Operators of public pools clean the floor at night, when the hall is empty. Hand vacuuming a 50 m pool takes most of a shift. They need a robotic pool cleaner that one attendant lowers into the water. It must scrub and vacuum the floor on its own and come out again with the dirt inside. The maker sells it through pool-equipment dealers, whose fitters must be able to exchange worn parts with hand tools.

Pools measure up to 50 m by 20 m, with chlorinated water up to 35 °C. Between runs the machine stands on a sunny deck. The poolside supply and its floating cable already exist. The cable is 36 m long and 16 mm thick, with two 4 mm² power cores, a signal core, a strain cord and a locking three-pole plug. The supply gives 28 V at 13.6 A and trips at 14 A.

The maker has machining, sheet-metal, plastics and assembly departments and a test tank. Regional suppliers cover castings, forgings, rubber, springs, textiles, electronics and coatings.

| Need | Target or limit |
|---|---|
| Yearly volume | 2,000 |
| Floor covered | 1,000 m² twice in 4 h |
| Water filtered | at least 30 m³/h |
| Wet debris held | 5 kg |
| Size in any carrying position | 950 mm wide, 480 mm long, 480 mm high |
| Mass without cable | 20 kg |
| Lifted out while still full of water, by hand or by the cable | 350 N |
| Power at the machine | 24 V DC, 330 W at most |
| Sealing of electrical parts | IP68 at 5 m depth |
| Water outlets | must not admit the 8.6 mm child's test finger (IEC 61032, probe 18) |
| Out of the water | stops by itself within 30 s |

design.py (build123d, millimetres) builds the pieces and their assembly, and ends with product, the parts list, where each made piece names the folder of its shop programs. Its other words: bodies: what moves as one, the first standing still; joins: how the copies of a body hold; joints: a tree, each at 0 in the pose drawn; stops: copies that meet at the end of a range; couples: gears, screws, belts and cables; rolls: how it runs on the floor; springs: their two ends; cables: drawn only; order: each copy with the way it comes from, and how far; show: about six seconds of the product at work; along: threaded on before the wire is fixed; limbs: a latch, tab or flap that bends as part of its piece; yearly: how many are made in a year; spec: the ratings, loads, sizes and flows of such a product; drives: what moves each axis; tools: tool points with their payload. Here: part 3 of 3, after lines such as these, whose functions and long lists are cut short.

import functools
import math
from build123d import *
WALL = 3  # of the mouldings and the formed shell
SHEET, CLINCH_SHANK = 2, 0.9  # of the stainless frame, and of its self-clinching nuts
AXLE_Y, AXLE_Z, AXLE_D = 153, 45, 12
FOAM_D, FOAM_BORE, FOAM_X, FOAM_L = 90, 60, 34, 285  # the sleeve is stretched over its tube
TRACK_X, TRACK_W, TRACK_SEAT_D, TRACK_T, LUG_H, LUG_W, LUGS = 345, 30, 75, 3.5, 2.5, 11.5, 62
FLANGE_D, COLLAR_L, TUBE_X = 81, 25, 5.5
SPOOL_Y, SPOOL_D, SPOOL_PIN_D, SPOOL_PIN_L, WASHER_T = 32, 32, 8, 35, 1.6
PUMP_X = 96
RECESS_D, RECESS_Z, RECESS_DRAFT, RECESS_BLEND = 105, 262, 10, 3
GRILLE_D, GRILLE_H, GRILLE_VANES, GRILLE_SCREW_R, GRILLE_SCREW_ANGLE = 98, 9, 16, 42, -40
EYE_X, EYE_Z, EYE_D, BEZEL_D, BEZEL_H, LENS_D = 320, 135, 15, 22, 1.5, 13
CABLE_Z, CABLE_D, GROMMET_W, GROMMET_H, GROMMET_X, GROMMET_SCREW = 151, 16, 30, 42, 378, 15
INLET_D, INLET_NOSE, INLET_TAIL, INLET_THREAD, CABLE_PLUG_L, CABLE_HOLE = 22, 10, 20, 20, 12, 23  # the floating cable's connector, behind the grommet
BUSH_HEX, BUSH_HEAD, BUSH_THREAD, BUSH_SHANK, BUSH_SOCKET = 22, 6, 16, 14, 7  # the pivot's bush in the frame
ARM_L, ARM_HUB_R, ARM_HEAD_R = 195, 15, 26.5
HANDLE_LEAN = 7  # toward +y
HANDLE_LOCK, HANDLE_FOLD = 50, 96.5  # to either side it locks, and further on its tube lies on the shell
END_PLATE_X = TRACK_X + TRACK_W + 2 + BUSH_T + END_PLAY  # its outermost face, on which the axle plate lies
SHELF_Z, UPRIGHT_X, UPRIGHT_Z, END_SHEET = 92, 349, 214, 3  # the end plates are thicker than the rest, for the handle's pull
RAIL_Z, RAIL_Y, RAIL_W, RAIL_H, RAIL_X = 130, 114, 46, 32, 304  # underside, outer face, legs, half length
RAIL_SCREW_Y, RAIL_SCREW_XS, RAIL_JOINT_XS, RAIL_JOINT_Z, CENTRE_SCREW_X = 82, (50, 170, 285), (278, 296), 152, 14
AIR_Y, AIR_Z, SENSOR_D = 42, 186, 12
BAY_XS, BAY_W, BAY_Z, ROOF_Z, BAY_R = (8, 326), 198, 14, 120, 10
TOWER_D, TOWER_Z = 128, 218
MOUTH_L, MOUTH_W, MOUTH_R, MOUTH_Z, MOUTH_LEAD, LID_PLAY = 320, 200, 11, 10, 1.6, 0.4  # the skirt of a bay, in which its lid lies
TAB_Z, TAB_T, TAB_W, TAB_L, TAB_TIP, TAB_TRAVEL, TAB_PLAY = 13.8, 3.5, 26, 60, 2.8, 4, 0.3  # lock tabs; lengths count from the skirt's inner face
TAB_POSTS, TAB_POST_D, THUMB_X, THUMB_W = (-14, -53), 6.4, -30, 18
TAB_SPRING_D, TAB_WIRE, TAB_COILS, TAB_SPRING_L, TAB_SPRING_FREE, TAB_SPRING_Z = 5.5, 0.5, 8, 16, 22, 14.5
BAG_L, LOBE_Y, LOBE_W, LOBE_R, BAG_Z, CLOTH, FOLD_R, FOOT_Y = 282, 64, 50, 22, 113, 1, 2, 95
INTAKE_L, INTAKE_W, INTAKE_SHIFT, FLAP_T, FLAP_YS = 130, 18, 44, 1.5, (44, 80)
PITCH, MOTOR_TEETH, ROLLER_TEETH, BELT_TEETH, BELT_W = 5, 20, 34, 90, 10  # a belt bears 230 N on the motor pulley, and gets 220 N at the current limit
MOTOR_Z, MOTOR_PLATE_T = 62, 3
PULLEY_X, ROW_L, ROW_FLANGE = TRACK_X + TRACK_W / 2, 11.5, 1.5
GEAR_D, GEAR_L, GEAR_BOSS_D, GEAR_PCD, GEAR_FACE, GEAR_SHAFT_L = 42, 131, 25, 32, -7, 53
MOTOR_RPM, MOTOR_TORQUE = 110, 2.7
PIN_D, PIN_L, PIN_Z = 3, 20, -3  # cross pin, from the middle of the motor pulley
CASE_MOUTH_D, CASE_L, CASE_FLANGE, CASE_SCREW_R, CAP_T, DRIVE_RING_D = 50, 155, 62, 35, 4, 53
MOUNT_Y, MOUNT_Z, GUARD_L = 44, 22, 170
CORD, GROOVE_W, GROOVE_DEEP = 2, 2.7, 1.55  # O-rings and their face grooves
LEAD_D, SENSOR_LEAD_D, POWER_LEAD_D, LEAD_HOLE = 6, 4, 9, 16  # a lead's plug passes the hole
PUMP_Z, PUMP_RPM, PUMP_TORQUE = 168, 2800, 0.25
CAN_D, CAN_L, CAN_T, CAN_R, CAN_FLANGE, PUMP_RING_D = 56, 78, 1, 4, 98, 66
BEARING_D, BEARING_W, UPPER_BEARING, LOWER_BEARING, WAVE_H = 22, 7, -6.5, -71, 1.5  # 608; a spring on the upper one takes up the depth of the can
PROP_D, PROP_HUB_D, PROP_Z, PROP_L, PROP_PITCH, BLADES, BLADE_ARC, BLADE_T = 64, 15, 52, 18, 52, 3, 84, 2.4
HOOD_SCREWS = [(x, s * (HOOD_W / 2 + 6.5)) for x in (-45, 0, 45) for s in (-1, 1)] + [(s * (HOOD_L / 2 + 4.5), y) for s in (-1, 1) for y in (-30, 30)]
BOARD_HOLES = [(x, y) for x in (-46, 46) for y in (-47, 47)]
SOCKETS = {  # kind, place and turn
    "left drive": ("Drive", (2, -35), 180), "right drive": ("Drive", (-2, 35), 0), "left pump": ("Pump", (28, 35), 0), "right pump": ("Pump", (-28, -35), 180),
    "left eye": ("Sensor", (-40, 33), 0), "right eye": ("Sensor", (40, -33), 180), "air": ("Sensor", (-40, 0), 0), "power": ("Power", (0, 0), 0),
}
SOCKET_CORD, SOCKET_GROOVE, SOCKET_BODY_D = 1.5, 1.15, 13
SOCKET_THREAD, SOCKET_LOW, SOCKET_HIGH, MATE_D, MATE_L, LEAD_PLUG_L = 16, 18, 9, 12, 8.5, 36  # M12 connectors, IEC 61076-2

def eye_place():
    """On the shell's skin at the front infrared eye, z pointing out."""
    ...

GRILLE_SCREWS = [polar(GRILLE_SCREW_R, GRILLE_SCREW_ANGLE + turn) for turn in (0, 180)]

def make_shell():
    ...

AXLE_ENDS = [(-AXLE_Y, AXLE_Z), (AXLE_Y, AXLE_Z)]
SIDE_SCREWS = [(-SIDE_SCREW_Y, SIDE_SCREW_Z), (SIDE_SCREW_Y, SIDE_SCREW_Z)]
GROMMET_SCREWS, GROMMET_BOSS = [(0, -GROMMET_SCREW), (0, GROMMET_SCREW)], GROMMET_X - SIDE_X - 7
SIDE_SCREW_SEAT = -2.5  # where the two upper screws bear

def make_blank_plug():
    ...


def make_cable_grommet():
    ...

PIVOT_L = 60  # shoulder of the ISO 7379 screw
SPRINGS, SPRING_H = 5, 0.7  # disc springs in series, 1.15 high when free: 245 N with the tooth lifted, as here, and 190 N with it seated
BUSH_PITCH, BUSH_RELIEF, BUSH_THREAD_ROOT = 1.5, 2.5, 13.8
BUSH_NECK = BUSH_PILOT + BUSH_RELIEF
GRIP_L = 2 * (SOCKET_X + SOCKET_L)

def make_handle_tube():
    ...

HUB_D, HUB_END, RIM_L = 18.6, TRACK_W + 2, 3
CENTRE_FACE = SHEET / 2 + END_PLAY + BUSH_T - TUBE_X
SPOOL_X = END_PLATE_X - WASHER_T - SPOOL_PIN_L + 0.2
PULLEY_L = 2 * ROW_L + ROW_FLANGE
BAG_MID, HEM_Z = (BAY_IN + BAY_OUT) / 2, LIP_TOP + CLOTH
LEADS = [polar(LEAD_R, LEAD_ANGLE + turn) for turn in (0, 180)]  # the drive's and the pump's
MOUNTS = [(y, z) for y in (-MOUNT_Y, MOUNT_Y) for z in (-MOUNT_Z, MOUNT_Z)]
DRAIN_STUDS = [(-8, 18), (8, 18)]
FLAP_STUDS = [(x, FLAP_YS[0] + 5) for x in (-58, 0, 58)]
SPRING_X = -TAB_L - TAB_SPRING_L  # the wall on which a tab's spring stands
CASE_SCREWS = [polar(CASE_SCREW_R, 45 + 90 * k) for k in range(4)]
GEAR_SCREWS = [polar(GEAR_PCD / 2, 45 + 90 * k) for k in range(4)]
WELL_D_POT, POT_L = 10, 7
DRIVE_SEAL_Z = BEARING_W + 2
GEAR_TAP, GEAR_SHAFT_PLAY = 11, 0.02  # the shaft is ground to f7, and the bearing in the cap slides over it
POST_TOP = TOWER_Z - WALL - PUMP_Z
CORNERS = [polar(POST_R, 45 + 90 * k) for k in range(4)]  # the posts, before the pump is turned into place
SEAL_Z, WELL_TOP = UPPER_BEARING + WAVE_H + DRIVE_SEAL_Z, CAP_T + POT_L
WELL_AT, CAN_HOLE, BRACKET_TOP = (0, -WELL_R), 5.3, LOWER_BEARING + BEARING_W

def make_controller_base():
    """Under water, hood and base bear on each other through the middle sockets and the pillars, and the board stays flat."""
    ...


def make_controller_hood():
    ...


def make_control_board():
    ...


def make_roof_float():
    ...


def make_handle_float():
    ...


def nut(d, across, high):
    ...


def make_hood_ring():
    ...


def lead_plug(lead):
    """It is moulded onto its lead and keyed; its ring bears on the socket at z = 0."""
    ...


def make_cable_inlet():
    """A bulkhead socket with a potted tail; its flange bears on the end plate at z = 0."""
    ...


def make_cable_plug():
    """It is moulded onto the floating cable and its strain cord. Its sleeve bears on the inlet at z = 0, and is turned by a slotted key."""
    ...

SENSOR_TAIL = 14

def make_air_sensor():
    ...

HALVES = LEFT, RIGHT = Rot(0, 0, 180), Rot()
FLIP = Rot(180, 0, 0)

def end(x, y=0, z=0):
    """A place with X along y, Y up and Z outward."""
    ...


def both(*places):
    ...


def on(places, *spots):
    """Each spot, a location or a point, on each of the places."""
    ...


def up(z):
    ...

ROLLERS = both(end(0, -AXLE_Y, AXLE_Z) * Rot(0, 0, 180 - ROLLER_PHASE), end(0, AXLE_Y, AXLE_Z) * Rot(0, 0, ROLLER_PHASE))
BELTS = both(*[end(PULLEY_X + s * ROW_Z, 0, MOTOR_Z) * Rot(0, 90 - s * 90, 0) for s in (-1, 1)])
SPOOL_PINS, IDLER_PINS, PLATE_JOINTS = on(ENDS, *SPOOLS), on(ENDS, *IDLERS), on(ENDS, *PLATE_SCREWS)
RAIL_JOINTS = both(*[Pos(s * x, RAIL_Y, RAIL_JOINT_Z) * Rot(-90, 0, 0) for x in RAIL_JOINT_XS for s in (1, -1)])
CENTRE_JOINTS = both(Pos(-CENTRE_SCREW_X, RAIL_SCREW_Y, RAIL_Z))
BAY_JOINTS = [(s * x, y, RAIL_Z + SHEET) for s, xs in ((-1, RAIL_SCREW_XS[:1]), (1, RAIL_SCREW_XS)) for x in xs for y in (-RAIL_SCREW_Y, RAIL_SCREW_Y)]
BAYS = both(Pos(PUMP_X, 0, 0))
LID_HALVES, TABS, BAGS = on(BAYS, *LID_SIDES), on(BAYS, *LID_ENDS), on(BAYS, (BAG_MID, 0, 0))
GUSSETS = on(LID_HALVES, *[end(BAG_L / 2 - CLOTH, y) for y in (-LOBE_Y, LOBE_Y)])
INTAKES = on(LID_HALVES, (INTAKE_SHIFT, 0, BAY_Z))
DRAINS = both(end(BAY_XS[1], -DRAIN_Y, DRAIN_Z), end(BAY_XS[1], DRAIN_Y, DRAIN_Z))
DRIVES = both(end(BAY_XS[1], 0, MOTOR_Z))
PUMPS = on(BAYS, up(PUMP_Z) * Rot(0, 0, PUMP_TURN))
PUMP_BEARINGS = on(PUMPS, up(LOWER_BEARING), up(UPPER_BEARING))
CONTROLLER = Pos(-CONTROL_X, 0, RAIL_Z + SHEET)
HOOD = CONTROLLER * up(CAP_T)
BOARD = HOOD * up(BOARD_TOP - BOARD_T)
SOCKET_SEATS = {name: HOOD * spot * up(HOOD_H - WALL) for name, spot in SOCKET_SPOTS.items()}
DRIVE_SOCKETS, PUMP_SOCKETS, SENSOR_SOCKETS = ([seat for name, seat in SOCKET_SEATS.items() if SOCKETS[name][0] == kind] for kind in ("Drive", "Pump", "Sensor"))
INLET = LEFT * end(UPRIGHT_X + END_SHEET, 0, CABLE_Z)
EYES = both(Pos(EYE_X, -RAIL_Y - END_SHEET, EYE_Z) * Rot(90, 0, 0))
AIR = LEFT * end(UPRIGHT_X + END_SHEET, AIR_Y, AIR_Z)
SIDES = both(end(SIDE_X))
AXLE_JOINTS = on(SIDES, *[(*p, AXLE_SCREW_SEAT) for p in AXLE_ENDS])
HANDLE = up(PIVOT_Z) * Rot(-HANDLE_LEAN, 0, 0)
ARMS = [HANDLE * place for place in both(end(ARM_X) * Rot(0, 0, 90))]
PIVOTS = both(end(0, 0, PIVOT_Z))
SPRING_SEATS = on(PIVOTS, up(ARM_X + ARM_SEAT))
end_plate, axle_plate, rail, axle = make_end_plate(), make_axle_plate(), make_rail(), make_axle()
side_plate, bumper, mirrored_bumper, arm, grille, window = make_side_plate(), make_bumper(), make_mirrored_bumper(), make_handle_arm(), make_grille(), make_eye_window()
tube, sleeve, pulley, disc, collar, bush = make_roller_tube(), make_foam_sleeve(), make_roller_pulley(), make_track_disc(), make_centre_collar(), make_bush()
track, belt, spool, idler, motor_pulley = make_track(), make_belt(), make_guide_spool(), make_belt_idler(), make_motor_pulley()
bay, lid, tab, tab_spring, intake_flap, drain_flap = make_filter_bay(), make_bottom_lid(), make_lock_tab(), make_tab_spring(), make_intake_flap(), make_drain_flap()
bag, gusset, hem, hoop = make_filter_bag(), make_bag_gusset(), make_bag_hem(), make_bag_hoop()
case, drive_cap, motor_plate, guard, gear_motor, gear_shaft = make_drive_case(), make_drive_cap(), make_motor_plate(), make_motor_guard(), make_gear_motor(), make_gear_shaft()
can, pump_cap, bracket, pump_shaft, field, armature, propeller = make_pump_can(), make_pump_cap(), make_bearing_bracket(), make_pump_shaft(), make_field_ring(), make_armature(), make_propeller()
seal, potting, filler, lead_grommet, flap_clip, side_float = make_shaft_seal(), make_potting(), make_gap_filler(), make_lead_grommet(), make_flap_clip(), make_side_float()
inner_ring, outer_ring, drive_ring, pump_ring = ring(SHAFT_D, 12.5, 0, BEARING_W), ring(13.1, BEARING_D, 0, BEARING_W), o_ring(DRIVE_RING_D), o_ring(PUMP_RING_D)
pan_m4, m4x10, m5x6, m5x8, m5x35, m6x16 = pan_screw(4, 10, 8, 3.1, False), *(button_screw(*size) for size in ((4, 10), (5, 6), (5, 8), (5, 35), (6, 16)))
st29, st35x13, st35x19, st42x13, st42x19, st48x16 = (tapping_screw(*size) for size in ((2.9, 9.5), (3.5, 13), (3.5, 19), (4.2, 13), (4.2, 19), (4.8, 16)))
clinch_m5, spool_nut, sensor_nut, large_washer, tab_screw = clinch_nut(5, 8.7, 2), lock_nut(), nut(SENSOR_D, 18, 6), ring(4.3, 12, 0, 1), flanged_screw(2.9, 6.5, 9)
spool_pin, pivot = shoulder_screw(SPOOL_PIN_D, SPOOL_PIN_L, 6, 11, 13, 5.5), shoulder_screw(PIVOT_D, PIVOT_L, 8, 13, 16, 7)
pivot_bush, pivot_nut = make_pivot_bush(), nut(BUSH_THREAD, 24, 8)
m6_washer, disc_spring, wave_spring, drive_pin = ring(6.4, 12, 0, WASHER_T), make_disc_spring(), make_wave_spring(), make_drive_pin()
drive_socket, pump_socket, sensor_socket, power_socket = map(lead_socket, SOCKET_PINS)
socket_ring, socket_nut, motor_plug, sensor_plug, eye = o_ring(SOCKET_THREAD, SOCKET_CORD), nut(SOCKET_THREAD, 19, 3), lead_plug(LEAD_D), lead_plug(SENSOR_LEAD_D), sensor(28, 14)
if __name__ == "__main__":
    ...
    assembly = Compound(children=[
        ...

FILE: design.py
        *[p * m5x8 for p in on(CENTRE_JOINTS, up(SHEET))],  # Centre screw
        *[p * clinch_m5 for p in on(RAIL_JOINTS, up(-SHEET) * FLIP)],  # Rail nut
        *[p * m5x8 for p in on(RAIL_JOINTS, up(END_SHEET))],  # Rail screw
        *[end(0, y, z) * axle for y, z in AXLE_ENDS],  # Axle
        *[p * tube for p in on(ROLLERS, up(TUBE_X))],  # Roller tube
        *[p * sleeve for p in on(ROLLERS, up(FOAM_X))],  # Foam sleeve
        *[p * pulley for p in on(ROLLERS, up(TRACK_X))],  # Roller pulley
        *[p * disc for p in on(ROLLERS, up(TRACK_X))],  # Track disc
        *[p * collar for p in on(ROLLERS, up(TUBE_X))],  # Centre collar
        *[p * bush for p in on(ROLLERS, up(TRACK_X + HUB_END))],  # Outer bush
        *[p * bush for p in on(ROLLERS, up(TUBE_X + CENTRE_FACE) * FLIP)],  # Inner bush
        *[p * track for p in both(end(TRACK_X + 0.2, 0, AXLE_Z))],  # Track
        *[p * belt for p in BELTS],  # Belt
        *[p * spool for p in on(SPOOL_PINS, up(SPOOL_X - END_PLATE_X))],  # Guide spool
        *[p * idler for p in on(IDLER_PINS, up(SPOOL_X - END_PLATE_X))],  # Belt idler
        *[p * spool_pin for p in on(SPOOL_PINS + IDLER_PINS, up(-WASHER_T - SPOOL_PIN_L) * FLIP)],  # Spool pin
        *[p * m6_washer for p in on(SPOOL_PINS + IDLER_PINS, up(-WASHER_T))],  # Spool washer
        *[p * spool_nut for p in on(SPOOL_PINS + IDLER_PINS, up(SHEET))],  # Spool nut
        *[p * bay for p in BAYS],  # Filter bay
        *[Pos(*p) * st42x13 for p in BAY_JOINTS],  # Bay screw
        *[p * drain_flap for p in DRAINS],  # Drain flap
        *[p * flap_clip for p in on(DRAINS, *[(*q, FLAP_T) for q in DRAIN_STUDS])],  # Drain clip
        *[p * lead_grommet for p in on(BAYS, *[(*q, TOWER_Z) for q in LEADS])],  # Lead grommet
        *[p * lid for p in BAYS],  # Bottom lid
        *[p * tab for p in TABS],  # Lock tab
        *[p * tab_spring for p in on(TABS, end(SPRING_X, 0, TAB_SPRING_Z))],  # Tab spring
        *[p * tab_screw for p in on(TABS, *[Pos(x, 0, TAB_Z - 0.2) * FLIP for x in TAB_POSTS])],  # Tab screw
        *[p * intake_flap for p in INTAKES],  # Intake flap
        *[p * flap_clip for p in on(INTAKES, *[(*q, FLAP_T) for q in FLAP_STUDS])],  # Intake clip
        *[p * hoop for p in on(LID_HALVES, (0, LOBE_Y, BAY_Z))],  # Bag hoop
        *[p * bag for p in BAGS],  # Filter bag
        *[p * gusset for p in GUSSETS],  # Bag gusset
        *[p * hem for p in BAGS],  # Bag hem
        *[p * case for p in DRIVES],  # Drive case
        *[p * drive_cap for p in DRIVES],  # Drive cap
        *[p * guard for p in DRIVES],  # Motor guard
        *[p * motor_plate for p in on(DRIVES, up(GEAR_FACE))],  # Motor plate
        *[p * gear_motor for p in on(DRIVES, up(GEAR_FACE))],  # Gear motor
        *[p * gear_shaft for p in on(DRIVES, up(GEAR_FACE))],  # Gear shaft
        *[p * pan_m4 for p in on(DRIVES, *[(*q, GEAR_FACE + MOTOR_PLATE_T) for q in GEAR_SCREWS])],  # Motor screw
        *[p * filler for p in DRIVES],  # Gap filler
        *[p * inner_ring for p in DRIVES],  # Drive bearing inner
        *[p * outer_ring for p in DRIVES],  # Drive bearing outer
        *[p * seal for p in on(DRIVES, up(DRIVE_SEAL_Z))],  # Drive seal
        *[p * drive_ring for p in on(DRIVES, up(GROOVE_DEEP / 2))],  # Drive O-ring
        *[p * st35x13 for p in on(DRIVES, *[(*q, CAP_T) for q in CASE_SCREWS])],  # Case screw
        *[p * st42x19 for p in on(DRIVES, *[(*q, CAP_T) for q in MOUNTS])],  # Drive screw
        *[p * potting for p in on(DRIVES, up(-CASE_L - POT_L) * FLIP)],  # Drive potting
        *[p * drive_pin for p in both(end(PULLEY_X + PIN_Z, 0, MOTOR_Z) * Rot(0, 90, 0) * up(-PIN_L / 2))],  # Drive pin
        *[p * motor_pulley for p in both(end(PULLEY_X, 0, MOTOR_Z))],  # Motor pulley
        *[p * large_washer for p in both(end(PULLEY_X + PULLEY_L / 2, 0, MOTOR_Z))],  # Pulley washer
        *[p * m4x10 for p in both(end(PULLEY_X + PULLEY_L / 2 + 1, 0, MOTOR_Z))],  # Pulley screw
        *[p * can for p in PUMPS],  # Pump can
        *[p * pump_cap for p in PUMPS],  # Pump cap
        *[p * bracket for p in PUMPS],  # Bearing bracket
        *[p * field for p in PUMPS],  # Field ring
        *[p * armature for p in PUMPS],  # Armature
        *[p * pump_shaft for p in PUMPS],  # Pump shaft
        *[p * inner_ring for p in PUMP_BEARINGS],  # Pump bearing inner
        *[p * outer_ring for p in PUMP_BEARINGS],  # Pump bearing outer
        *[p * wave_spring for p in on(PUMPS, up(UPPER_BEARING + BEARING_W))],  # Wave spring
        *[p * seal for p in on(PUMPS, up(SEAL_Z))],  # Pump seal
        *[p * pump_ring for p in on(PUMPS, up(GROOVE_DEEP / 2))],  # Pump O-ring
        *[p * potting for p in on(PUMPS, (*WELL_AT, WELL_TOP))],  # Pump potting
        *[p * st48x16 for p in on(PUMPS, *[Pos(*q, -CAN_T) * FLIP for q in CORNERS])],  # Can screw
        *[p * st48x16 for p in on(PUMPS, *[(*q, POST_TOP + WALL) for q in CORNERS])],  # Pump screw
        *[p * propeller for p in on(PUMPS, up(PROP_Z))],  # Propeller
        *[p * large_washer for p in on(PUMPS, up(PROP_Z + PROP_L))],  # Propeller washer
        *[p * m4x10 for p in on(PUMPS, up(PROP_Z + PROP_L + 1))],  # Propeller screw
        CONTROLLER * make_controller_base(),  # Controller base-1
        HOOD * make_controller_hood(),  # Controller hood-1
        HOOD * up(-GROOVE_DEEP / 2) * make_hood_ring(),  # Hood O-ring-1
        BOARD * make_control_board(),  # Control board-1
        *[p * st29 for p in on([BOARD], *[Pos(*q) * FLIP for q in BOARD_HOLES])],  # Board screw
        *[p * st35x13 for p in on([HOOD], *[(*q, WALL) for q in HOOD_SCREWS])],  # Hood screw
        *[Pos(-x, y, RAIL_Z + SHEET + CAP_T) * st42x19 for x in RAIL_SCREW_XS[1:] for y in (-RAIL_SCREW_Y, RAIL_SCREW_Y)],  # Controller screw
        *[p * drive_socket for p in DRIVE_SOCKETS],  # Drive socket

        *[p * pump_socket for p in PUMP_SOCKETS],  # Pump socket
        *[p * sensor_socket for p in SENSOR_SOCKETS],  # Sensor socket
        SOCKET_SEATS["power"] * power_socket,  # Power socket-1
        *[p * socket_ring for p in on(SOCKET_SEATS.values(), up(-SOCKET_GROOVE / 2))],  # Socket O-ring
        *[p * socket_nut for p in on(SOCKET_SEATS.values(), up(WALL))],  # Socket nut
        *[p * motor_plug for p in on(DRIVE_SOCKETS, up(SOCKET_HIGH))],  # Drive plug
        *[p * motor_plug for p in on(PUMP_SOCKETS, up(SOCKET_HIGH))],  # Pump plug
        *[p * sensor_plug for p in on(SENSOR_SOCKETS, up(SOCKET_HIGH))],  # Sensor plug
        SOCKET_SEATS["power"] * up(SOCKET_HIGH) * lead_plug(POWER_LEAD_D),  # Power plug-1
        INLET * make_cable_inlet(),  # Cable inlet-1
        INLET * up(-END_SHEET) * FLIP * nut(INLET_D, 27, 6),  # Inlet nut-1
        INLET * up(INLET_NOSE) * make_cable_plug(),  # Cable plug-1
        *[p * eye for p in EYES],  # Infrared eye
        AIR * make_air_sensor(),  # Air sensor-1
        *[p * sensor_nut for p in on([*EYES, AIR], up(-END_SHEET) * FLIP)],  # Sensor nut
        *[p * side_float for p in both(Pos(0, RAIL_Y, 0))],  # Side float
        up(RAIL_Z + SHEET) * make_roof_float(),  # Roof float-1
        Location() * make_shell(),  # Shell-1
        *[p * window for p in both(eye_place() * up(-WALL))],  # Eye window
        *[p * grille for p in on(BAYS, up(RECESS_Z))],  # Grille
        *[p * st35x19 for p in on(BAYS, *[(*q, RECESS_Z + GRILLE_H / 2) for q in GRILLE_SCREWS])],  # Grille screw
        *[p * side_plate for p in SIDES],  # Side plate
        *[p * m5x35 for p in on(SIDES, *[(*q, SIDE_SCREW_SEAT) for q in SIDE_SCREWS])],  # Side screw
        *[p * clinch_m5 for p in both(*[end(UPRIGHT_X, *q) * FLIP for q in SIDE_SCREWS])],  # Side nut
        *[p * m6_washer for p in AXLE_JOINTS],  # Axle washer
        *[p * m6x16 for p in on(AXLE_JOINTS, up(WASHER_T))],  # Axle screw
        *[p * bumper for p in on(SIDES, AXLE_ENDS[1])],  # Bumper
        *[p * mirrored_bumper for p in on(SIDES, AXLE_ENDS[0])],  # Mirrored bumper
        LEFT * end(GROMMET_X, 0, CABLE_Z) * make_cable_grommet(),  # Cable grommet-1
        RIGHT * end(GROMMET_X, 0, CABLE_Z) * make_blank_plug(),  # Blank plug-1
        *[p * st29 for p in on(both(end(GROMMET_X + 2.5, 0, CABLE_Z)), *GROMMET_SCREWS)],  # Grommet screw
        *[p * arm for p in ARMS],  # Handle arm
        HANDLE * end(0, 0, ARM_L) * make_handle_tube(),  # Handle tube-1
        HANDLE * end(0, 0, ARM_L) * make_handle_float(),  # Handle float-1
        *[p * disc_spring for p in on(SPRING_SEATS, *[up((n + n % 2) * SPRING_H) * Rot(180 * n, 0, 0) for n in range(SPRINGS)])],  # Disc spring
        *[p * pivot for p in on(SPRING_SEATS, up(SPRINGS * SPRING_H))],  # Pivot screw
        *[p * pivot_bush for p in on(PIVOTS, up(UPRIGHT_X + END_SHEET))],  # Pivot bush
        *[p * pivot_nut for p in on(PIVOTS, up(UPRIGHT_X) * FLIP)],  # Pivot nut
    ])


# ---------------------------------------------------------------- product

BLUE, LIGHT_BLUE, CHAMPAGNE, GREY, BLACK = "#1f50b0 plastic", "#3f78c8 plastic", "#b5aca0 plastic", "#77777a plastic", "black plastic"
STAINLESS, ACETAL, EPDM = "stainless steel 316", "acetal (POM)", "rubber EPDM"
MADE = {
    "Shell": ("ASA", CHAMPAGNE), "Eye window": ("acrylic", BLACK), "Grille": ("ASA", BLUE), "Side plate": ("ASA", BLUE),
    "Bumper": ("TPE", LIGHT_BLUE), "Mirrored bumper": ("TPE", LIGHT_BLUE), "Cable grommet": (EPDM, "black rubber"), "Blank plug": (EPDM, "black rubber"),
    "Handle arm": ("ASA", BLUE), "Handle tube": ("PVC", BLUE), "Handle float": ("foam", "white plastic"), "Pivot bush": (STAINLESS, "stainless steel"),
    "End plate": (STAINLESS, "stainless steel"), "Axle plate": (STAINLESS, "stainless steel"), "Centre plate": (STAINLESS, "stainless steel"), "Rail": (STAINLESS, "stainless steel"), "Axle": (STAINLESS, "stainless steel"),
    "Roller tube": ("PVC", GREY), "Foam sleeve": ("foam", "#dcdcda plastic"), "Roller pulley": ("ASA", GREY), "Track disc": (ACETAL, BLACK), "Centre collar": ("ASA", GREY),
    "Track": ("TPU", "#3a3a3c plastic"), "Guide spool": (ACETAL, "white plastic"), "Belt idler": (ACETAL, "white plastic"), "Motor pulley": (ACETAL, "white plastic"),
    "Filter bay": ("ABS", GREY), "Drain flap": (EPDM, "black rubber"), "Bottom lid": ("ABS", GREY), "Intake flap": (EPDM, "black rubber"),
    "Lock tab": (ACETAL, "white plastic"), "Tab spring": ("stainless steel 304", "stainless steel"),
    "Bag hoop": (STAINLESS, "stainless steel"), "Filter bag": ("fabric", "white plastic"), "Bag gusset": ("fabric", "white plastic"),
    "Drive case": ("ABS", BLACK), "Drive cap": ("PBT-GF30", BLACK), "Motor plate": (STAINLESS, "stainless steel"), "Motor guard": ("PP", "white plastic"),
    "Pump can": (STAINLESS, "stainless steel"), "Pump cap": ("PBT-GF30", BLACK), "Bearing bracket": ("PBT-GF30", BLACK), "Pump shaft": (STAINLESS, "stainless steel"), "Propeller": ("PA6-GF30", BLACK),
    "Controller base": ("ABS", BLACK), "Controller hood": ("ABS", BLACK), "Control board": ("FR4", "green plastic"),
    "Side float": ("foam", "white plastic"), "Roof float": ("foam", "white plastic"),
}
FASTENERS = {  # all in A4 stainless steel; the machine screws carry a locking patch
    "ISO7380 M5x8": ["Centre screw", "Rail screw"], "ISO7380 M5x6": ["Plate screw"], "ISO7380 M5x35": ["Side screw"], "ISO7380 M6x16": ["Axle screw"], "ISO7380 M4x10": ["Pulley screw", "Propeller screw"],
    "ISO7045 M4x10": ["Motor screw"], "ISO7089 M6": ["Axle washer", "Spool washer"], f"ISO2338 {PIN_D}x{PIN_L}": ["Drive pin"], "ISO7040 M6": ["Spool nut"], "ISO4035 M12x1": ["Sensor nut"], "ISO4035 M16x1.5": ["Pivot nut"],
    "TAPPING 2.9x9.5": ["Board screw", "Grommet screw"], "TAPPING 3.5x13": ["Case screw", "Hood screw"], "TAPPING 3.5x19": ["Grille screw"], "TAPPING 4.2x13": ["Bay screw"],
    "TAPPING 4.2x19": ["Drive screw", "Controller screw"], "TAPPING 4.8x16": ["Can screw", "Pump screw"],
    "BEARING 608": ["Drive bearing inner", "Drive bearing outer", "Pump bearing inner", "Pump bearing outer"],
}


def thread(male, d, pitch, z0, z1, at=(0, 0)):
    return {"male": male, "d": d, "pitch": pitch, "from": [*at, z0], "to": [*at, z1]}


def bought(name, material, finish, grams, **more):
    return {"bought": name, "material": material, "finish": finish, "grams": grams, **more}


GEAR_MOTOR = f"planetary gear motor 42 mm, 24 V, {MOTOR_RPM} rpm, {MOTOR_TORQUE} N m, 2.8 A, encoder, long stainless shaft, cross-drilled"
PUMP_MOTOR = f"frameless brushed dc motor set 56 mm, 24 V, 95 W, {PUMP_RPM} rpm, {PUMP_TORQUE} N m"
CONNECTORS = {"Drive": "8 pins, A-coded, 4 A on two pins", "Pump": "4 pins, T-coded, 12 A", "Sensor": "3 pins, A-coded, 4 A", "Power": "5 pins, L-coded, 16 A"}
SOCKET_THREADS = [thread(True, SOCKET_THREAD, 1.5, 0, SOCKET_HIGH), thread(False, MATE_D, 1, SOCKET_HIGH, SOCKET_HIGH - MATE_L - 0.5)]
BOUGHT = {
    **{name: {"bought": size, "material": STAINLESS, "finish": "stainless steel"} for size, names in FASTENERS.items() for name in names},
    # Nuts for stainless sheet: age-hardened A286, harder than the 316 (HRB 90 at most) that they are pressed into
    **dict.fromkeys(["Centre nut", "Rail nut", "Plate nut", "Side nut"], {"bought": "CLINCH M5", "material": "stainless steel A286, age-hardened", "finish": "stainless steel"}),
    **{name: {"bought": f"ORING {d}x{cord}", "material": "rubber NBR"} for name, d, cord in (("Drive O-ring", DRIVE_RING_D, CORD), ("Pump O-ring", PUMP_RING_D, CORD), ("Socket O-ring", SOCKET_THREAD, SOCKET_CORD))},
    **dict.fromkeys(["Outer bush", "Inner bush"], bought("flanged plain bush 12 x 14 x 9, flange 20, plastic", "acetal", "dark grey plastic", 0.8)),
    **dict.fromkeys(["Drive seal", "Pump seal"], bought("rotary shaft seal 8 x 19 x 7, twin lip, nbr, stainless spring", "rubber NBR", "black rubber", 4)),
    **dict.fromkeys(["Drive potting", "Pump potting"], bought("epoxy potting resin", "epoxy resin", BLACK, 0.4)),
    **dict.fromkeys(["Pulley washer", "Propeller washer"], bought("large washer ISO7093 M4, 12 x 1, A4", STAINLESS, "stainless steel", 0.8)),
    **dict.fromkeys(["Drain clip", "Intake clip"], bought("push-on retaining clip for a 4 mm stud, 9 across, stainless", "stainless spring steel 301", "stainless steel", 0.1, flexible=True)),
    "Hood O-ring": bought("O-ring 134 x 2, nbr", "rubber NBR", "black rubber", 1.7),
    "Belt": bought(f"timing belt T5, {BELT_W} wide, endless, {BELT_TEETH * PITCH} long, {BELT_TEETH} teeth", "rubber", "black rubber", 10, flexible=True),
    "Spool pin": bought(f"shoulder screw {SPOOL_PIN_D} x {SPOOL_PIN_L}, M6, A4", STAINLESS, "stainless steel", 21, threads=[thread(True, 6, 1, -SPOOL_PIN_L, -SPOOL_PIN_L - 11)]),
    "Pivot screw": bought("shoulder screw 10 x 60, M8, ISO 7379, A4, locking patch", STAINLESS, "stainless steel", 52, threads=[thread(True, 8, 1.25, -PIVOT_L, -PIVOT_L - 13)]),
    "Tab screw": bought("washer-head screw for plastics 2.9 x 6.5, head 9, A4", STAINLESS, "stainless steel", 0.9, threads=[thread(True, 2.9, -1.3, 0, -6.5)]),
    "Bag hem": bought("elastic binding tape with a 3 mm corded edge, polyester", "fabric", "white plastic", 14),
    "Gap filler": bought("thermal gap filler, silicone potting paste, 2 W/m K", "silicone", "light grey plastic", 48),
    "Disc spring": bought("disc spring DIN 2093 C, 20 x 10.2 x 0.5, 254 N", "stainless spring steel 301", "stainless steel", 0.9, flexible=True),
    "Wave spring": bought("bearing preload washer for a 608, 21.5 x 16.5 x 0.25, 30 N", "stainless spring steel 301", "stainless steel", 0.3, flexible=True),
    "Lead grommet": bought("slit rubber grommet for a 16 mm hole, 16 x 6, 3 mm panel", EPDM, "black rubber", 1.8, flexible=True),
    "Gear motor": bought(GEAR_MOTOR, "steel", "zinc steel", 702, threads=[thread(False, 4, 0.7, 0, -8, p) for p in GEAR_SCREWS]),
    "Gear shaft": bought(GEAR_MOTOR, STAINLESS, "stainless steel", 23, threads=[thread(False, 4, 0.7, GEAR_SHAFT_L, GEAR_SHAFT_L - GEAR_TAP)]),
    "Field ring": bought(PUMP_MOTOR, "steel", "dark grey paint", 270),
    "Armature": bought(PUMP_MOTOR, "copper", "copper", 340),
    **{f"{use} socket": bought(f"M12 board socket for rear mounting, {pins}, IP68", STAINLESS, "stainless steel", 16, threads=SOCKET_THREADS) for use, pins in CONNECTORS.items()},
    **{f"{use} plug": bought(f"M12 plug, {pins}, brass contacts and ring, moulded over with polyurethane, IP68", "brass", BLACK, 14, threads=[thread(True, MATE_D, 1, 0, -MATE_L)]) for use, pins in CONNECTORS.items()},
    "Socket nut": bought("panel nut M16 x 1.5, 19 across, A4", STAINLESS, "stainless steel", 2.6, threads=[thread(False, SOCKET_THREAD, 1.5, 0, 3)]),
    "Cable inlet": bought("underwater bulkhead connector M22, 3 pins, 20 A, keyed, with a potted lead", STAINLESS, "stainless steel", 55, threads=[thread(True, INLET_D, 1.5, 0, 6 - INLET_TAIL), thread(False, INLET_THREAD, 1.5, INLET_NOSE, 0)]),
    "Inlet nut": bought("panel nut M22 x 1.5, 27 across, A4", STAINLESS, "stainless steel", 12, threads=[thread(False, INLET_D, 1.5, 0, 6)]),
    "Cable plug": bought("underwater cable plug, 3 pins, 20 A, keyed, locking sleeve M20, moulded to the cable's strain cord for 1000 N", STAINLESS, "stainless steel", 25, threads=[thread(True, INLET_THREAD, 1.5, 0, 1 - INLET_NOSE)]),
    "Infrared eye": bought("infrared obstacle sensor M12, 5 V 20 mA, potted, IP68", "PBT-GF30", BLACK, 14, threads=[thread(True, SENSOR_D, 1, 0, -SENSOR_TAIL)]),
    "Air sensor": bought("conductive water sensor M12, 5 V 2 mA, two electrodes, potted, IP68", "PBT-GF30", BLACK, 6, threads=[thread(True, SENSOR_D, 1, 0, -SENSOR_TAIL)]),
}

PLANNED_THREADS = {"Pivot bush": {"threads": [thread(True, BUSH_THREAD, BUSH_PITCH, -BUSH_NECK, -BUSH_SHANK), thread(False, 8, 1.25, BUSH_HEAD - BUSH_SOCKET, -BUSH_SHANK)]}}


def copy(name, *numbers):
    return [f"{name}-{n}" for n in numbers]


def share(name, k, count):
    """The k-th run of count copies."""
    return copy(name, *range((k - 1) * count + 1, k * count + 1))


def each(k, *names):
    return [f"{name}-{k}" for name in names]


def put(copies, way=None, travel=40, **more):
    step = {"put": [copies] if isinstance(copies, str) else copies, **more}
    return {**step, "from": list(way), "travel": travel} if way else step


def group(name, *steps):
    return {"group": name, "steps": list(steps)}


TOP, BOTTOM = (0, 0, 1), (0, 0, -1)
HANDS = {1: "left", 2: "right"}
OUT, IN = {1: (-1, 0, 0), 2: (1, 0, 0)}, {1: (1, 0, 0), 2: (-1, 0, 0)}
REAR, FRONT = {1: (0, -1, 0), 2: (0, 1, 0)}, {1: (0, 1, 0), 2: (0, -1, 0)}  # of each half, which turn with it
ROLLER_NAMES = {1: "left rear", 2: "left front", 3: "right front", 4: "right rear"}
ROLLER_PIECES = ("Roller tube", "Foam sleeve", "Roller pulley", "Track disc", "Centre collar", "Outer bush", "Inner bush")
HALF_OF = {1: 1, 2: 1, 3: 2, 4: 2}


def pump_steps(k):
    lower, upper = (each(n, "Pump bearing inner", "Pump bearing outer") for n in (2 * k - 1, 2 * k))
    return group(
        f"pump {k}", put(f"Pump can-{k}"), put(f"Bearing bracket-{k}", TOP, 90),
        group(f"rotor {k}", put(f"Pump shaft-{k}"), put(each(k, "Field ring", "Armature"), TOP, 140), put(lower, BOTTOM, 12), put(upper, TOP, 80)),
        put(f"@rotor {k}", TOP, 80), put(f"Wave spring-{k}", TOP, 75),  # the can is now filled with oil up to OIL_LEVEL; the oil is left out
        group(f"pump cap {k}", put(f"Pump cap-{k}"), put(f"Pump seal-{k}", TOP, 50), put(f"Pump O-ring-{k}", BOTTOM, 12), put(f"Pump potting-{k}", in_place="poured")),
        put(f"@pump cap {k}", TOP, 85), put(share("Can screw", k, 4), BOTTOM, 90),
        put(f"Propeller-{k}", TOP, 25), put(f"Propeller washer-{k}", TOP, 10), put(f"Propeller screw-{k}", TOP, 15),
    )


def drive_steps(k):
    out, inward = OUT[k], IN[k]
    return group(
        f"drive {k}", put(f"Drive case-{k}"),
        group(f"motor {k}", put(each(k, "Gear motor", "Gear shaft")), put(f"Motor plate-{k}", out, 60), put(share("Motor screw", k, 4), out, 65)),
        put(f"@motor {k}", out, 150), put(f"Gap filler-{k}", in_place="poured"),
        group(f"drive cap {k}", put(f"Drive cap-{k}"), put(each(k, "Drive bearing inner", "Drive bearing outer"), inward, 20), put(f"Drive seal-{k}", out, 12), put(f"Drive O-ring-{k}", inward, 12)),
        put(f"@drive cap {k}", out, 60), put(share("Case screw", k, 4), out, 20), put(f"Drive potting-{k}", in_place="poured"),
    )


def bay_steps(k):
    return group(
        f"bay {k}", put(f"Filter bay-{k}"), put(share("Drain flap", k, 2), OUT[k], 10), put(share("Drain clip", k, 4), OUT[k], 10),
        put(f"Motor guard-{k}", BOTTOM, 100), drive_steps(k), put(f"@drive {k}", OUT[k], 170), put(share("Drive screw", k, 4), OUT[k], 25),
        pump_steps(k), put(f"@pump {k}", BOTTOM, 235), put(share("Pump screw", k, 4), TOP, 60),
        put(share("Lead grommet", k, 2), TOP, 50),  # both plugs have been passed up through their holes
    )


def roller_steps(n):
    out, inward = OUT[HALF_OF[n]], IN[HALF_OF[n]]
    return group(
        f"roller {n}", put(f"Roller tube-{n}"), put(f"Foam sleeve-{n}", out, 320), put(f"Centre collar-{n}", inward, 25), put(f"Inner bush-{n}", inward, 20),
        put(f"Roller pulley-{n}", out, 30),
    )


def running_gear_steps(k):
    out, (first, second) = OUT[k], (2 * k - 1, 2 * k)
    pins = (first, second, first + len(SPOOL_PINS), second + len(SPOOL_PINS))
    return [
        roller_steps(first), put(f"@roller {first}", out, 385), roller_steps(second), put(f"@roller {second}", out, 385),
        put(f"Drive pin-{k}", REAR[k], 20), put(f"Motor pulley-{k}", out, 30), put(f"Pulley washer-{k}", out, 10), put(f"Pulley screw-{k}", out, 15),
        put(share("Track disc", k, 2), out, 15), put(share("Outer bush", k, 2), out, 20),
        group(
            f"axle plate {k}", put(f"Axle plate-{k}"), put(copy("Spool washer", *pins), IN[k], 10), put([*share("Guide spool", k, 2), *share("Belt idler", k, 2)], IN[k], 10),
            put(copy("Spool pin", *pins), IN[k], 55), put(copy("Spool nut", *pins), out, 15),
        ),
        put(f"@axle plate {k}", out, 45), put(share("Plate screw", k, 2), out, 12),
        # Belts and track go on before the discs and the axle plate, with the idlers down in their slots
        # Then each idler is pushed up with 50 N, which gives its belt 85 N, and its nut is tightened.
        put(f"Belt-{first}", in_place="wound"), put(f"Belt-{second}", in_place="wound"), put(f"Track-{k}", in_place="wound"),
    ]


def end_steps(k):
    return [
        group(
            f"end {k}", put(f"End plate-{k}"), put([*share("Side nut", k, 2), *share("Plate nut", k, 2)], IN[k], 10), put(f"Pivot bush-{k}", OUT[k], 20), put(f"Pivot nut-{k}", IN[k], 20),
            put(f"Infrared eye-{k}", FRONT[k], 20), put(f"Sensor nut-{k}", REAR[k], 20),
            *([put(["Air sensor-1", "Cable inlet-1"], OUT[k], 25), put(["Sensor nut-3", "Inlet nut-1"], IN[k], 25)] if k == 1 else []),
        ),
        put(f"@end {k}", OUT[k], 120),
    ]


def side_steps(k):
    out = OUT[k]
    return [
        put(f"Side plate-{k}", out, 40), put(share("Axle washer", k, 2), out, 25), put([*share("Side screw", k, 2), *share("Axle screw", k, 2)], out, 45), put(each(k, "Bumper", "Mirrored bumper"), out, 30),
        *([put("Cable plug-1", out, 50), put("Cable grommet-1", out, 20)] if k == 1 else [put("Blank plug-1", out, 20)]), put(share("Grommet screw", k, 2), out, 20),  # the grommet comes on the cable
    ]


def arm_steps(k):
    return [put(f"Handle arm-{k}", OUT[k], 60), *[put(name, OUT[k], 15) for name in share("Disc spring", k, SPRINGS)], put(f"Pivot screw-{k}", OUT[k], 85)]


def tab_way(n):
    """The way that a lock tab is drawn back."""
    return [-round(v) for v in Plane(TABS[n - 1]).x_dir]


def tab_steps(n):
    return [group(f"tab {n}", put(f"Lock tab-{n}"), put(f"Tab spring-{n}", tab_way(n), 25)), put(f"@tab {n}", BOTTOM, 15), put(share("Tab screw", n, 2), BOTTOM, 15)]


def lid_steps(k):
    return [
        group(
            f"lid {k}", put(f"Bottom lid-{k}"), *tab_steps(2 * k - 1), *tab_steps(2 * k), put(share("Intake flap", k, 2), TOP, 25), put(share("Intake clip", k, 6), TOP, 25), put(share("Bag hoop", k, 2), TOP, 25),
            group(f"bag {k}", put(f"Filter bag-{k}"), put(share("Bag gusset", k, 4), BOTTOM, 95), put(f"Bag hem-{k}", BOTTOM, 20)), put(f"@bag {k}", TOP, 105),
        ),
        put(f"@lid {k}", BOTTOM, 110),  # the skirt pushes the tabs back by their ramps, and they spring into its slots
    ]


SOCKET_COPIES, PLUG_COPIES = ([name for use, count in zip(CONNECTORS, (2, 2, 3, 1)) for name in share(f"{use} {half}", 1, count)] for half in ("socket", "plug"))
ORDER = [
    put("Centre plate-1"), put(copy("Centre nut", 1, 2), BOTTOM, 10),
    *[step for k in HANDS for step in (group(f"rail {k}", put(f"Rail-{k}"), put(share("Rail nut", k, 4), FRONT[k], 10)), put(f"@rail {k}", TOP, 20))],
    put(copy("Centre screw", 1, 2), TOP),
    *[step for k in HANDS for step in (bay_steps(k), put(f"@bay {k}", BOTTOM, 250))], put(share("Bay screw", 1, len(BAY_JOINTS)), TOP, 50),
    group(
        "controller", put("Controller hood-1"), group("board", put("Control board-1"), put(SOCKET_COPIES, TOP, 10), put(share("Socket O-ring", 1, len(SOCKETS)), TOP, 15)),
        put("@board", BOTTOM, 45), put(share("Socket nut", 1, len(SOCKETS)), TOP, 15), put(share("Board screw", 1, 4), BOTTOM, 20),
        group("base", put("Controller base-1"), put("Hood O-ring-1", TOP, 20)), put("@base", BOTTOM, 20), put(share("Hood screw", 1, len(HOOD_SCREWS)), TOP, 60),
    ),
    put("@controller", TOP, 140), put(share("Controller screw", 1, 4), TOP, 50),
    *end_steps(1), *end_steps(2), *[put(share("Rail screw", k, 4), REAR[k], 15) for k in HANDS], put("Roof float-1", TOP, 130), put(PLUG_COPIES, TOP, 20),
    put(copy("Axle", 1, 2), OUT[2], 400), *running_gear_steps(1), *running_gear_steps(2),
    *[put(f"Side float-{k}", REAR[k], 20) for k in HANDS],
    group("shell", put("Shell-1"), put("Eye window-1", (0.17, 0.93, 0.34), 10), put("Eye window-2", (-0.17, -0.93, 0.34), 10)),
    put("@shell", TOP, 160), put(copy("Grille", 1, 2), TOP), put(share("Grille screw", 1, 4), TOP),
    *side_steps(1), *side_steps(2),
    *arm_steps(1), group("grip", put("Handle tube-1"), put("Handle float-1", OUT[2], GRIP_L)), put("@grip", OUT[2], 30), *arm_steps(2),
    *lid_steps(1), *lid_steps(2),
]


def pairs(k, *rows):
    return [[f"{a}-{k}", f"{b}-{k}", how] for a, b, how in rows]


JOINS = [
    *[[f"Centre nut-{k}", "Centre plate-1", "press"] for k in HANDS], *[[name, "Control board-1", "solder"] for name in SOCKET_COPIES],
    *[[name, f"{holder}-{k}", "press"] for k in HANDS for piece, count, holder in (("Rail nut", 4, "Rail"), ("Side nut", 2, "End plate"), ("Plate nut", 2, "End plate"), ("Drain flap", 2, "Filter bay"), ("Lead grommet", 2, "Filter bay"), ("Intake flap", 2, "Bottom lid")) for name in share(piece, k, count)],
    *[[name, f"{holder}-{k}", "press"] for k in HANDS for piece, count, holder in (("Drain clip", 4, "Filter bay"), ("Intake clip", 6, "Bottom lid")) for name in share(piece, k, count)],
    *[row for n in ROLLER_NAMES for row in pairs(n, ("Foam sleeve", "Roller tube", "press"), ("Roller pulley", "Roller tube", "glue"), ("Centre collar", "Roller tube", "glue"), ("Track disc", "Roller pulley", "press"), ("Outer bush", "Roller pulley", "press"), ("Inner bush", "Centre collar", "press"))],
    *[row for k in HANDS for row in pairs(
        k, ("Bag hem", "Bottom lid", "snap"), ("Filter bag", "Bag hem", "sew"), ("Side float", "Rail", "glue"), ("Gap filler", "Drive case", "glue"), ("Gap filler", "Gear motor", "glue"),
        ("Drive bearing outer", "Drive cap", "press"), ("Drive pin", "Gear shaft", "press"), ("Drive seal", "Drive cap", "press"), ("Drive potting", "Drive case", "glue"),
        ("Bearing bracket", "Pump can", "glue"), ("Field ring", "Pump can", "glue"), ("Armature", "Pump shaft", "press"), ("Pump seal", "Pump cap", "press"), ("Pump potting", "Pump cap", "glue"),
        ("Bumper", "Side plate", "press"), ("Mirrored bumper", "Side plate", "press"),
    )],
    *[each(k, "Drive bearing inner", "Gear shaft") + ["glue"] for k in HANDS],  # retaining compound with activator, on the seat only: no press force goes through the gearbox
    *[[f"Pump bearing inner-{n}", f"Pump shaft-{HALF_OF[n]}", "press"] for n in HALF_OF],
    *[[f"Pump bearing outer-{2 * k - 1}", f"Bearing bracket-{k}", "press"] for k in HANDS],
    *[row for k in HANDS for row in ([f"Eye window-{k}", "Shell-1", "glue"], ["Handle tube-1", f"Handle arm-{k}", "glue"], ["Roof float-1", f"Rail-{k}", "glue"])],
    *[[f"Bag hoop-{n}", f"Bottom lid-{k}", "glue"] for n, k in HALF_OF.items()],
    *[[name, f"Filter bag-{k}", "sew"] for k in HANDS for name in share("Bag gusset", k, 4)],
    ["Handle float-1", "Handle tube-1", "press"],
]


def point(place):
    return [round(v, 3) for v in place.position]


def hinge(name, place, axis=(1, 0, 0), **more):
    return {"name": name, "type": "hinge", "on": "frame", "moves": name, "at": point(place), "axis": list(axis), **more}


def slide(name, carrier, place, axis, travel, **more):
    return {"name": name, "type": "slide", "on": carrier, "moves": name, "at": point(place), "axis": list(axis), "range": [0, travel], **more}


def cable(d, finish, *stations):
    """Each station is a point and the way that the cable runs there."""
    return {"d": d, "finish": finish, "through": [["frame", list(at), list(way)] for at, way in stations]}


def into_controller(name):
    """Down into the plug on that socket."""
    return [(point(SOCKET_SEATS[name] * up(SOCKET_HIGH + LEAD_PLUG_L - z)), BOTTOM) for z in (0, 10)]


def drive_lead(k):
    s, (x, y) = OUT[k][0], LEADS[0]
    return ((s * (BAY_XS[1] + GEAR_FACE - GEAR_L - 4.5), 0, MOTOR_Z), IN[k]), ((s * (BAY_XS[1] - GUARD_L - 1), 0, MOTOR_Z), IN[k]), ((s * 133, s * 14, MOTOR_Z + 22), (-0.2 * s, 0.5 * s, 0.85)), ((s * (PUMP_X + 1.13 * x), s * 1.13 * y, 150), TOP), ((s * (PUMP_X + 1.13 * x), s * 1.13 * y, PUMP_Z + CAP_T), TOP), ((s * (PUMP_X + x), s * y, TOWER_Z - 5), TOP), ((s * (PUMP_X + x), s * y, TOWER_Z + 3), TOP)


def pump_lead(k):
    well, hole = PUMPS[k - 1] * Pos(*WELL_AT, WELL_TOP), BAYS[k - 1] * Pos(*LEADS[1], TOWER_Z - WALL)
    across = hole.position - well.position
    halfway = point(Pos(well.position + across / 2)), [round(v, 2) for v in Vector(across.X, across.Y, across.Z / 4).normalized()]
    return (point(well * up(-WELL_TOP - 15)), TOP), (point(well), TOP), halfway, (point(hole), TOP), (point(hole * up(2 * WALL)), TOP)


WEST, EAST = OUT[1], OUT[2]
LEAD_Z = 241  # the leads pass the chimneys at this height, under the outlet recesses

# Electrics. One rail from the 380 W poolside supply: 28 V at 13.6 A (36 V unloaded). Two 4 mm2 cores of the floating cable lose 4.3 V of it,
# which leaves 24 V; the third core carries the remote's commands. It passes the cable inlet and a 2.5 mm2 lead to the 16 A socket J1, and feeds:
#   each drive motor, 2.8 A rated and limited to 3.6 A: a 5 A fuse, a reversing relay, and a MOSFET with a shunt, its amplifier and a freewheel diode (0.1 W in the MOSFET);
#     the encoder (5 V) is in the same eight-core lead, J2 and J3;
#   each pump motor, 4 A rated and limited to 11 A: a 7 A slow fuse and the same MOSFET stage, J4 and J5;
#   a 1 A fuse and a step-down converter, 5 V 0.5 A, for the relays, the two infrared eyes (J6, J7) and the air sensor (J8), and from it 3.3 V for the processor, the gyroscope and the amplifiers.
# All four motors at their ratings take 13.6 A, and cleaning takes 10 A. The processor ramps the pumps up one after the other before the drives start, holds the sum of
# the four shunts to 13.6 A and the motors to 24 V by their pulse width, and throws a relay only with its MOSFET off. The power stages and fuses are rated 60 V or more.
# The off button, the 14 A overload trip and the residual-current trip are at the supply and cut the rail; the air sensor stops all motors 25 s after the robot leaves the water.
# The floating cable is 36 m long and carries a swivel; only its last 0.4 m is drawn
CABLES = [
    cable(CABLE_D, "#808286 plastic", ((-700, 0, CABLE_D / 2), EAST), ((-610, 0, CABLE_D / 2), EAST), ((-503, 0, 57), (0.7, 0, 0.7)), ((-438, 0, 124), (0.78, 0, 0.62)), ((-GROMMET_X - 8, 0, CABLE_Z), EAST), (point(INLET * up(INLET_NOSE)), EAST)),
    cable(POWER_LEAD_D, "black rubber", (point(INLET * up(8 - INLET_TAIL)), EAST), (point(INLET * up(-INLET_TAIL)), EAST), ((-301, 0, 182), TOP), ((-301, 0, 207), TOP), ((-264, 0, LEAD_Z + 3), EAST), *into_controller("power")),
    cable(LEAD_D, "black rubber", *drive_lead(1), ((-146, -35, LEAD_Z), WEST), ((-195, -35, LEAD_Z - 3), WEST), *into_controller("left drive")),
    cable(LEAD_D, "black rubber", *drive_lead(2), ((108, 47, LEAD_Z), (-0.9, 0.44, 0)), ((0, 60, LEAD_Z), WEST), ((-130, 58, LEAD_Z), WEST), ((-203, 47, LEAD_Z - 5), (-0.92, -0.38, -0.1)), *into_controller("right drive")),
    cable(LEAD_D, "black rubber", *pump_lead(1), ((-85, 46, LEAD_Z), (-0.9, 0.44, 0)), ((-128, 47, LEAD_Z), WEST), ((-172, 39, LEAD_Z - 5), (-0.97, -0.18, -0.15)), *into_controller("left pump")),
    cable(LEAD_D, "black rubber", *pump_lead(2), ((46, -41, LEAD_Z), (-0.96, -0.28, 0)), ((-60, -56, LEAD_Z), WEST), ((-130, -56, LEAD_Z), WEST), ((-229, -46, LEAD_Z - 5), (-0.95, 0.3, -0.05)), *into_controller("right pump")),
    cable(SENSOR_LEAD_D, "black rubber", (point(EYES[0] * up(-SENSOR_TAIL)), (0, -1, 0)), ((-EYE_X, 84, 153), TOP), ((-305, 69, 206), (0.45, -0.45, 0.77)), ((-281, 46, 226), (0.7, -0.7, 0)), *into_controller("left eye")),
    cable(SENSOR_LEAD_D, "black rubber", (point(EYES[1] * up(-SENSOR_TAIL)), (0, 1, 0)), ((298, -86, 148), (-0.9, 0, 0.44)), ((200, -90, 160), WEST), ((-130, -90, 160), WEST), ((-181, -76, 200), (-0.3, 0.45, 0.84)), ((-187, -50, 224), (0, 1, 0)), *into_controller("right eye")),
    cable(SENSOR_LEAD_D, "black rubber", (point(AIR * up(-SENSOR_TAIL)), EAST), ((-303, -36, 206), (0.65, 0.3, 0.7)), ((-278, -14, 225), (0.6, 0.8, 0)), *into_controller("air")),
]

FLAPS, FLAP_ROOT = [f"intake flap {n}" for n in HALF_OF], FLAP_YS[0] + 10
PUMP_JOINTS, DRIVE_JOINTS = ([f"{hand} {kind}" for hand in HANDS.values()] for kind in ("pump", "drive"))
LID_JOINTS, TAB_JOINTS = [f"{hand} lid" for hand in HANDS.values()], [f"{hand} {side} tab" for hand in HANDS.values() for side in ("outer", "inner")]
LID_PIECES = {"Bottom lid": 1, "Tab spring": 2, "Tab screw": 4, "Intake flap": 2, "Intake clip": 6, "Bag hoop": 2, "Filter bag": 1, "Bag gusset": 4, "Bag hem": 1}
DEBRIS_KG = 5.1

product = {
    "name": "Commercial pool cleaning robot",
    "yearly": 2000,
    "pieces": {**{name: {"folder": name.lower().replace(" ", "_"), "material": material, "finish": finish, **PLANNED_THREADS.get(name, {})} for name, (material, finish) in MADE.items()}, **BOUGHT},
    "bodies": {
        "frame": ["Centre plate-1"],
        **{f"{hand} drive": each(k, "Gear shaft", "Drive bearing inner", "Drive pin", "Motor pulley", "Pulley washer", "Pulley screw") for k, hand in HANDS.items()},
        **{f"{hand} pump": [*each(k, "Pump shaft", "Armature", "Propeller", "Propeller washer", "Propeller screw"), *share("Pump bearing inner", k, 2)] for k, hand in HANDS.items()},
        **{f"{name} roller": each(n, *ROLLER_PIECES) for n, name in ROLLER_NAMES.items()},
        **{f"{name} spool": [f"Guide spool-{n}"] for n, name in ROLLER_NAMES.items()},
        **{f"{name} idler": [f"Belt idler-{n}"] for n, name in ROLLER_NAMES.items()},
        **{name: [one for piece, count in LID_PIECES.items() for one in share(piece, k, count)] for k, name in zip(HANDS, LID_JOINTS)},
        **{name: [f"Lock tab-{n}"] for n, name in zip(HALF_OF, TAB_JOINTS)},
        "handle": [*copy("Handle arm", 1, 2), "Handle tube-1", "Handle float-1"],
    },
    "joins": JOINS,
    "joints": [
        *[hinge(name, place) for name, place in zip(DRIVE_JOINTS, DRIVES)],
        *[hinge(name, place, TOP) for name, place in zip(PUMP_JOINTS, PUMPS)],  # anticlockwise from above, the left-handed blades lift the water
        *[hinge(f"{name} roller", place * up(TRACK_X / 2)) for name, place in zip(ROLLER_NAMES.values(), ROLLERS)],
        *[hinge(f"{name} spool", place) for name, place in zip(ROLLER_NAMES.values(), SPOOL_PINS)],
        *[hinge(f"{name} idler", place) for name, place in zip(ROLLER_NAMES.values(), IDLER_PINS)],
        *[
            slide(name, "frame", place, BOTTOM, BAG_Z - MOUTH_Z + 5, comes_out=True, lifted=True, after=dict.fromkeys(TAB_JOINTS[2 * k - 2 : 2 * k], TAB_TRAVEL), holds_by=[f"Lock tab-{2 * k}", f"Filter bay-{k}"])
            for k, name, place in zip(HANDS, LID_JOINTS, on(BAGS, up(BAY_Z)))
        ],
        *[slide(name, LID_JOINTS[HALF_OF[n] - 1], place * Pos(THUMB_X, 0, TAB_Z), tab_way(n), TAB_TRAVEL) for n, name, place in zip(HALF_OF, TAB_JOINTS, TABS)],
        # At both locks the springs push each arm 1 mm inward, its tooth into the groove, and 6 N m lifts it out; this slide is left out
        hinge("handle", HANDLE, WEST, range=[-HANDLE_FOLD - HANDLE_LEAN, HANDLE_FOLD - HANDLE_LEAN], holds_by=["Disc spring-1", "Handle arm-1"]),
    ],
    "stops": [
        *[{"joint": "handle", "at": s * HANDLE_FOLD - HANDLE_LEAN, "between": ["Handle tube-1", "Shell-1"]} for s in (-1, 1)],
        *[{"joint": name, "at": 0, "between": each(k, "Bag hem", "Filter bay")} for k, name in zip(HANDS, LID_JOINTS)],
        *[{"joint": name, "at": at, "between": [f"Lock tab-{n}", f"Bottom lid-{HALF_OF[n]}"]} for n, name in zip(HALF_OF, TAB_JOINTS) for at in (0, TAB_TRAVEL)],
    ],
    "springs": [
        {"copy": f"Tab spring-{n}", "from": [LID_JOINTS[HALF_OF[n] - 1], point(place * Pos(SPRING_X, 0, TAB_SPRING_Z))], "to": [name, point(place * Pos(-TAB_L, 0, TAB_SPRING_Z))]}
        for n, name, place in zip(HALF_OF, TAB_JOINTS, TABS)
    ],

    "couples": [
        *[{"follows": f"{name} roller", "drive": DRIVE_JOINTS[HALF_OF[n] - 1], "between": [f"Roller pulley-{n}", f"Motor pulley-{HALF_OF[n]}"], "belt": f"Belt-{n}"} for n, name in ROLLER_NAMES.items()],
        *[{"follows": f"{name} idler", "drive": DRIVE_JOINTS[HALF_OF[n] - 1], "between": [f"Belt idler-{n}", f"Motor pulley-{HALF_OF[n]}"], "belt": f"Belt-{n}", "crossed": True} for n, name in ROLLER_NAMES.items()],
        *[{"follows": f"{name} spool", "drive": f"{name} roller", "between": [f"Guide spool-{n}", f"Roller pulley-{n}"], "belt": f"Track-{HALF_OF[n]}"} for n, name in ROLLER_NAMES.items()],
    ],
    "drives": [
        *[{"joint": name, "by": each(k, "Gear motor", "Gear shaft"), "rated": MOTOR_TORQUE, "peak": 3.5, "speed": 6 * MOTOR_RPM} for k, name in zip(HANDS, DRIVE_JOINTS)],
        *[{"joint": name, "by": each(k, "Field ring", "Armature"), "rated": PUMP_TORQUE, "peak": 0.7, "speed": 6 * PUMP_RPM} for k, name in zip(HANDS, PUMP_JOINTS)],
    ],
    "rolls": {"along": [0, -1, 0], "wheels": [[f"{name} roller", f"Foam sleeve-{n}"] for n, name in ROLLER_NAMES.items()], "driven_by": "left front roller"},
    "limbs": [
        {"name": name, "of": f"Intake flap-{n}", "box": [[-INTAKE_L, FLAP_ROOT, -1], [INTAKE_L, FLAP_YS[1] + 1, FLAP_T + 1]], "at": point(place * Pos(0, FLAP_ROOT, FLAP_T)), "axis": [round(v) for v in Plane(place).x_dir], "range": [0, 50]}
        for n, name, place in zip(HALF_OF, FLAPS, INTAKES)
    ],
    "tools": [{"on": f"Bottom lid-{k}", "at": point(place * Pos(BAG_MID, 0, BAY_Z)), "payload_kg": DEBRIS_KG / 2} for k, place in zip(HANDS, BAYS)],
    "cables": CABLES,
    "order": ORDER,
    "show": [
        {"move": {"handle": HANDLE_LOCK - HANDLE_LEAN}, "seconds": 1},
        {"move": {**dict.fromkeys(PUMP_JOINTS, 1080), **dict.fromkeys(FLAPS, 45)}, "seconds": 0.8},
        {"move": {**dict.fromkeys(PUMP_JOINTS, 4320), **dict.fromkeys(DRIVE_JOINTS, 900)}, "seconds": 1.8, "steady": True},
        {"move": {**dict.fromkeys(PUMP_JOINTS, 7560), **dict.fromkeys(DRIVE_JOINTS, 0)}, "seconds": 1.8, "steady": True},
        {"move": {"handle": 0, **dict.fromkeys(FLAPS, 0)}, "seconds": 0.8},
    ],
    "spec": {
        "grams": 18500,
        "volts": 24,
        "watts": 330,  # with all motors at their ratings; 240 while it cleans
        "ip": 68,
        "loads": [  # lifted out of the pool while it drains
            {"on": "Handle tube-1", "newtons": 350, "way": list(TOP)},
            {"on": "Cable plug-1", "newtons": 350, "way": list(WEST)},
            *[{"on": f"Bottom lid-{k}", "newtons": 90, "way": list(BOTTOM)} for k in HANDS],
        ],
    },
}
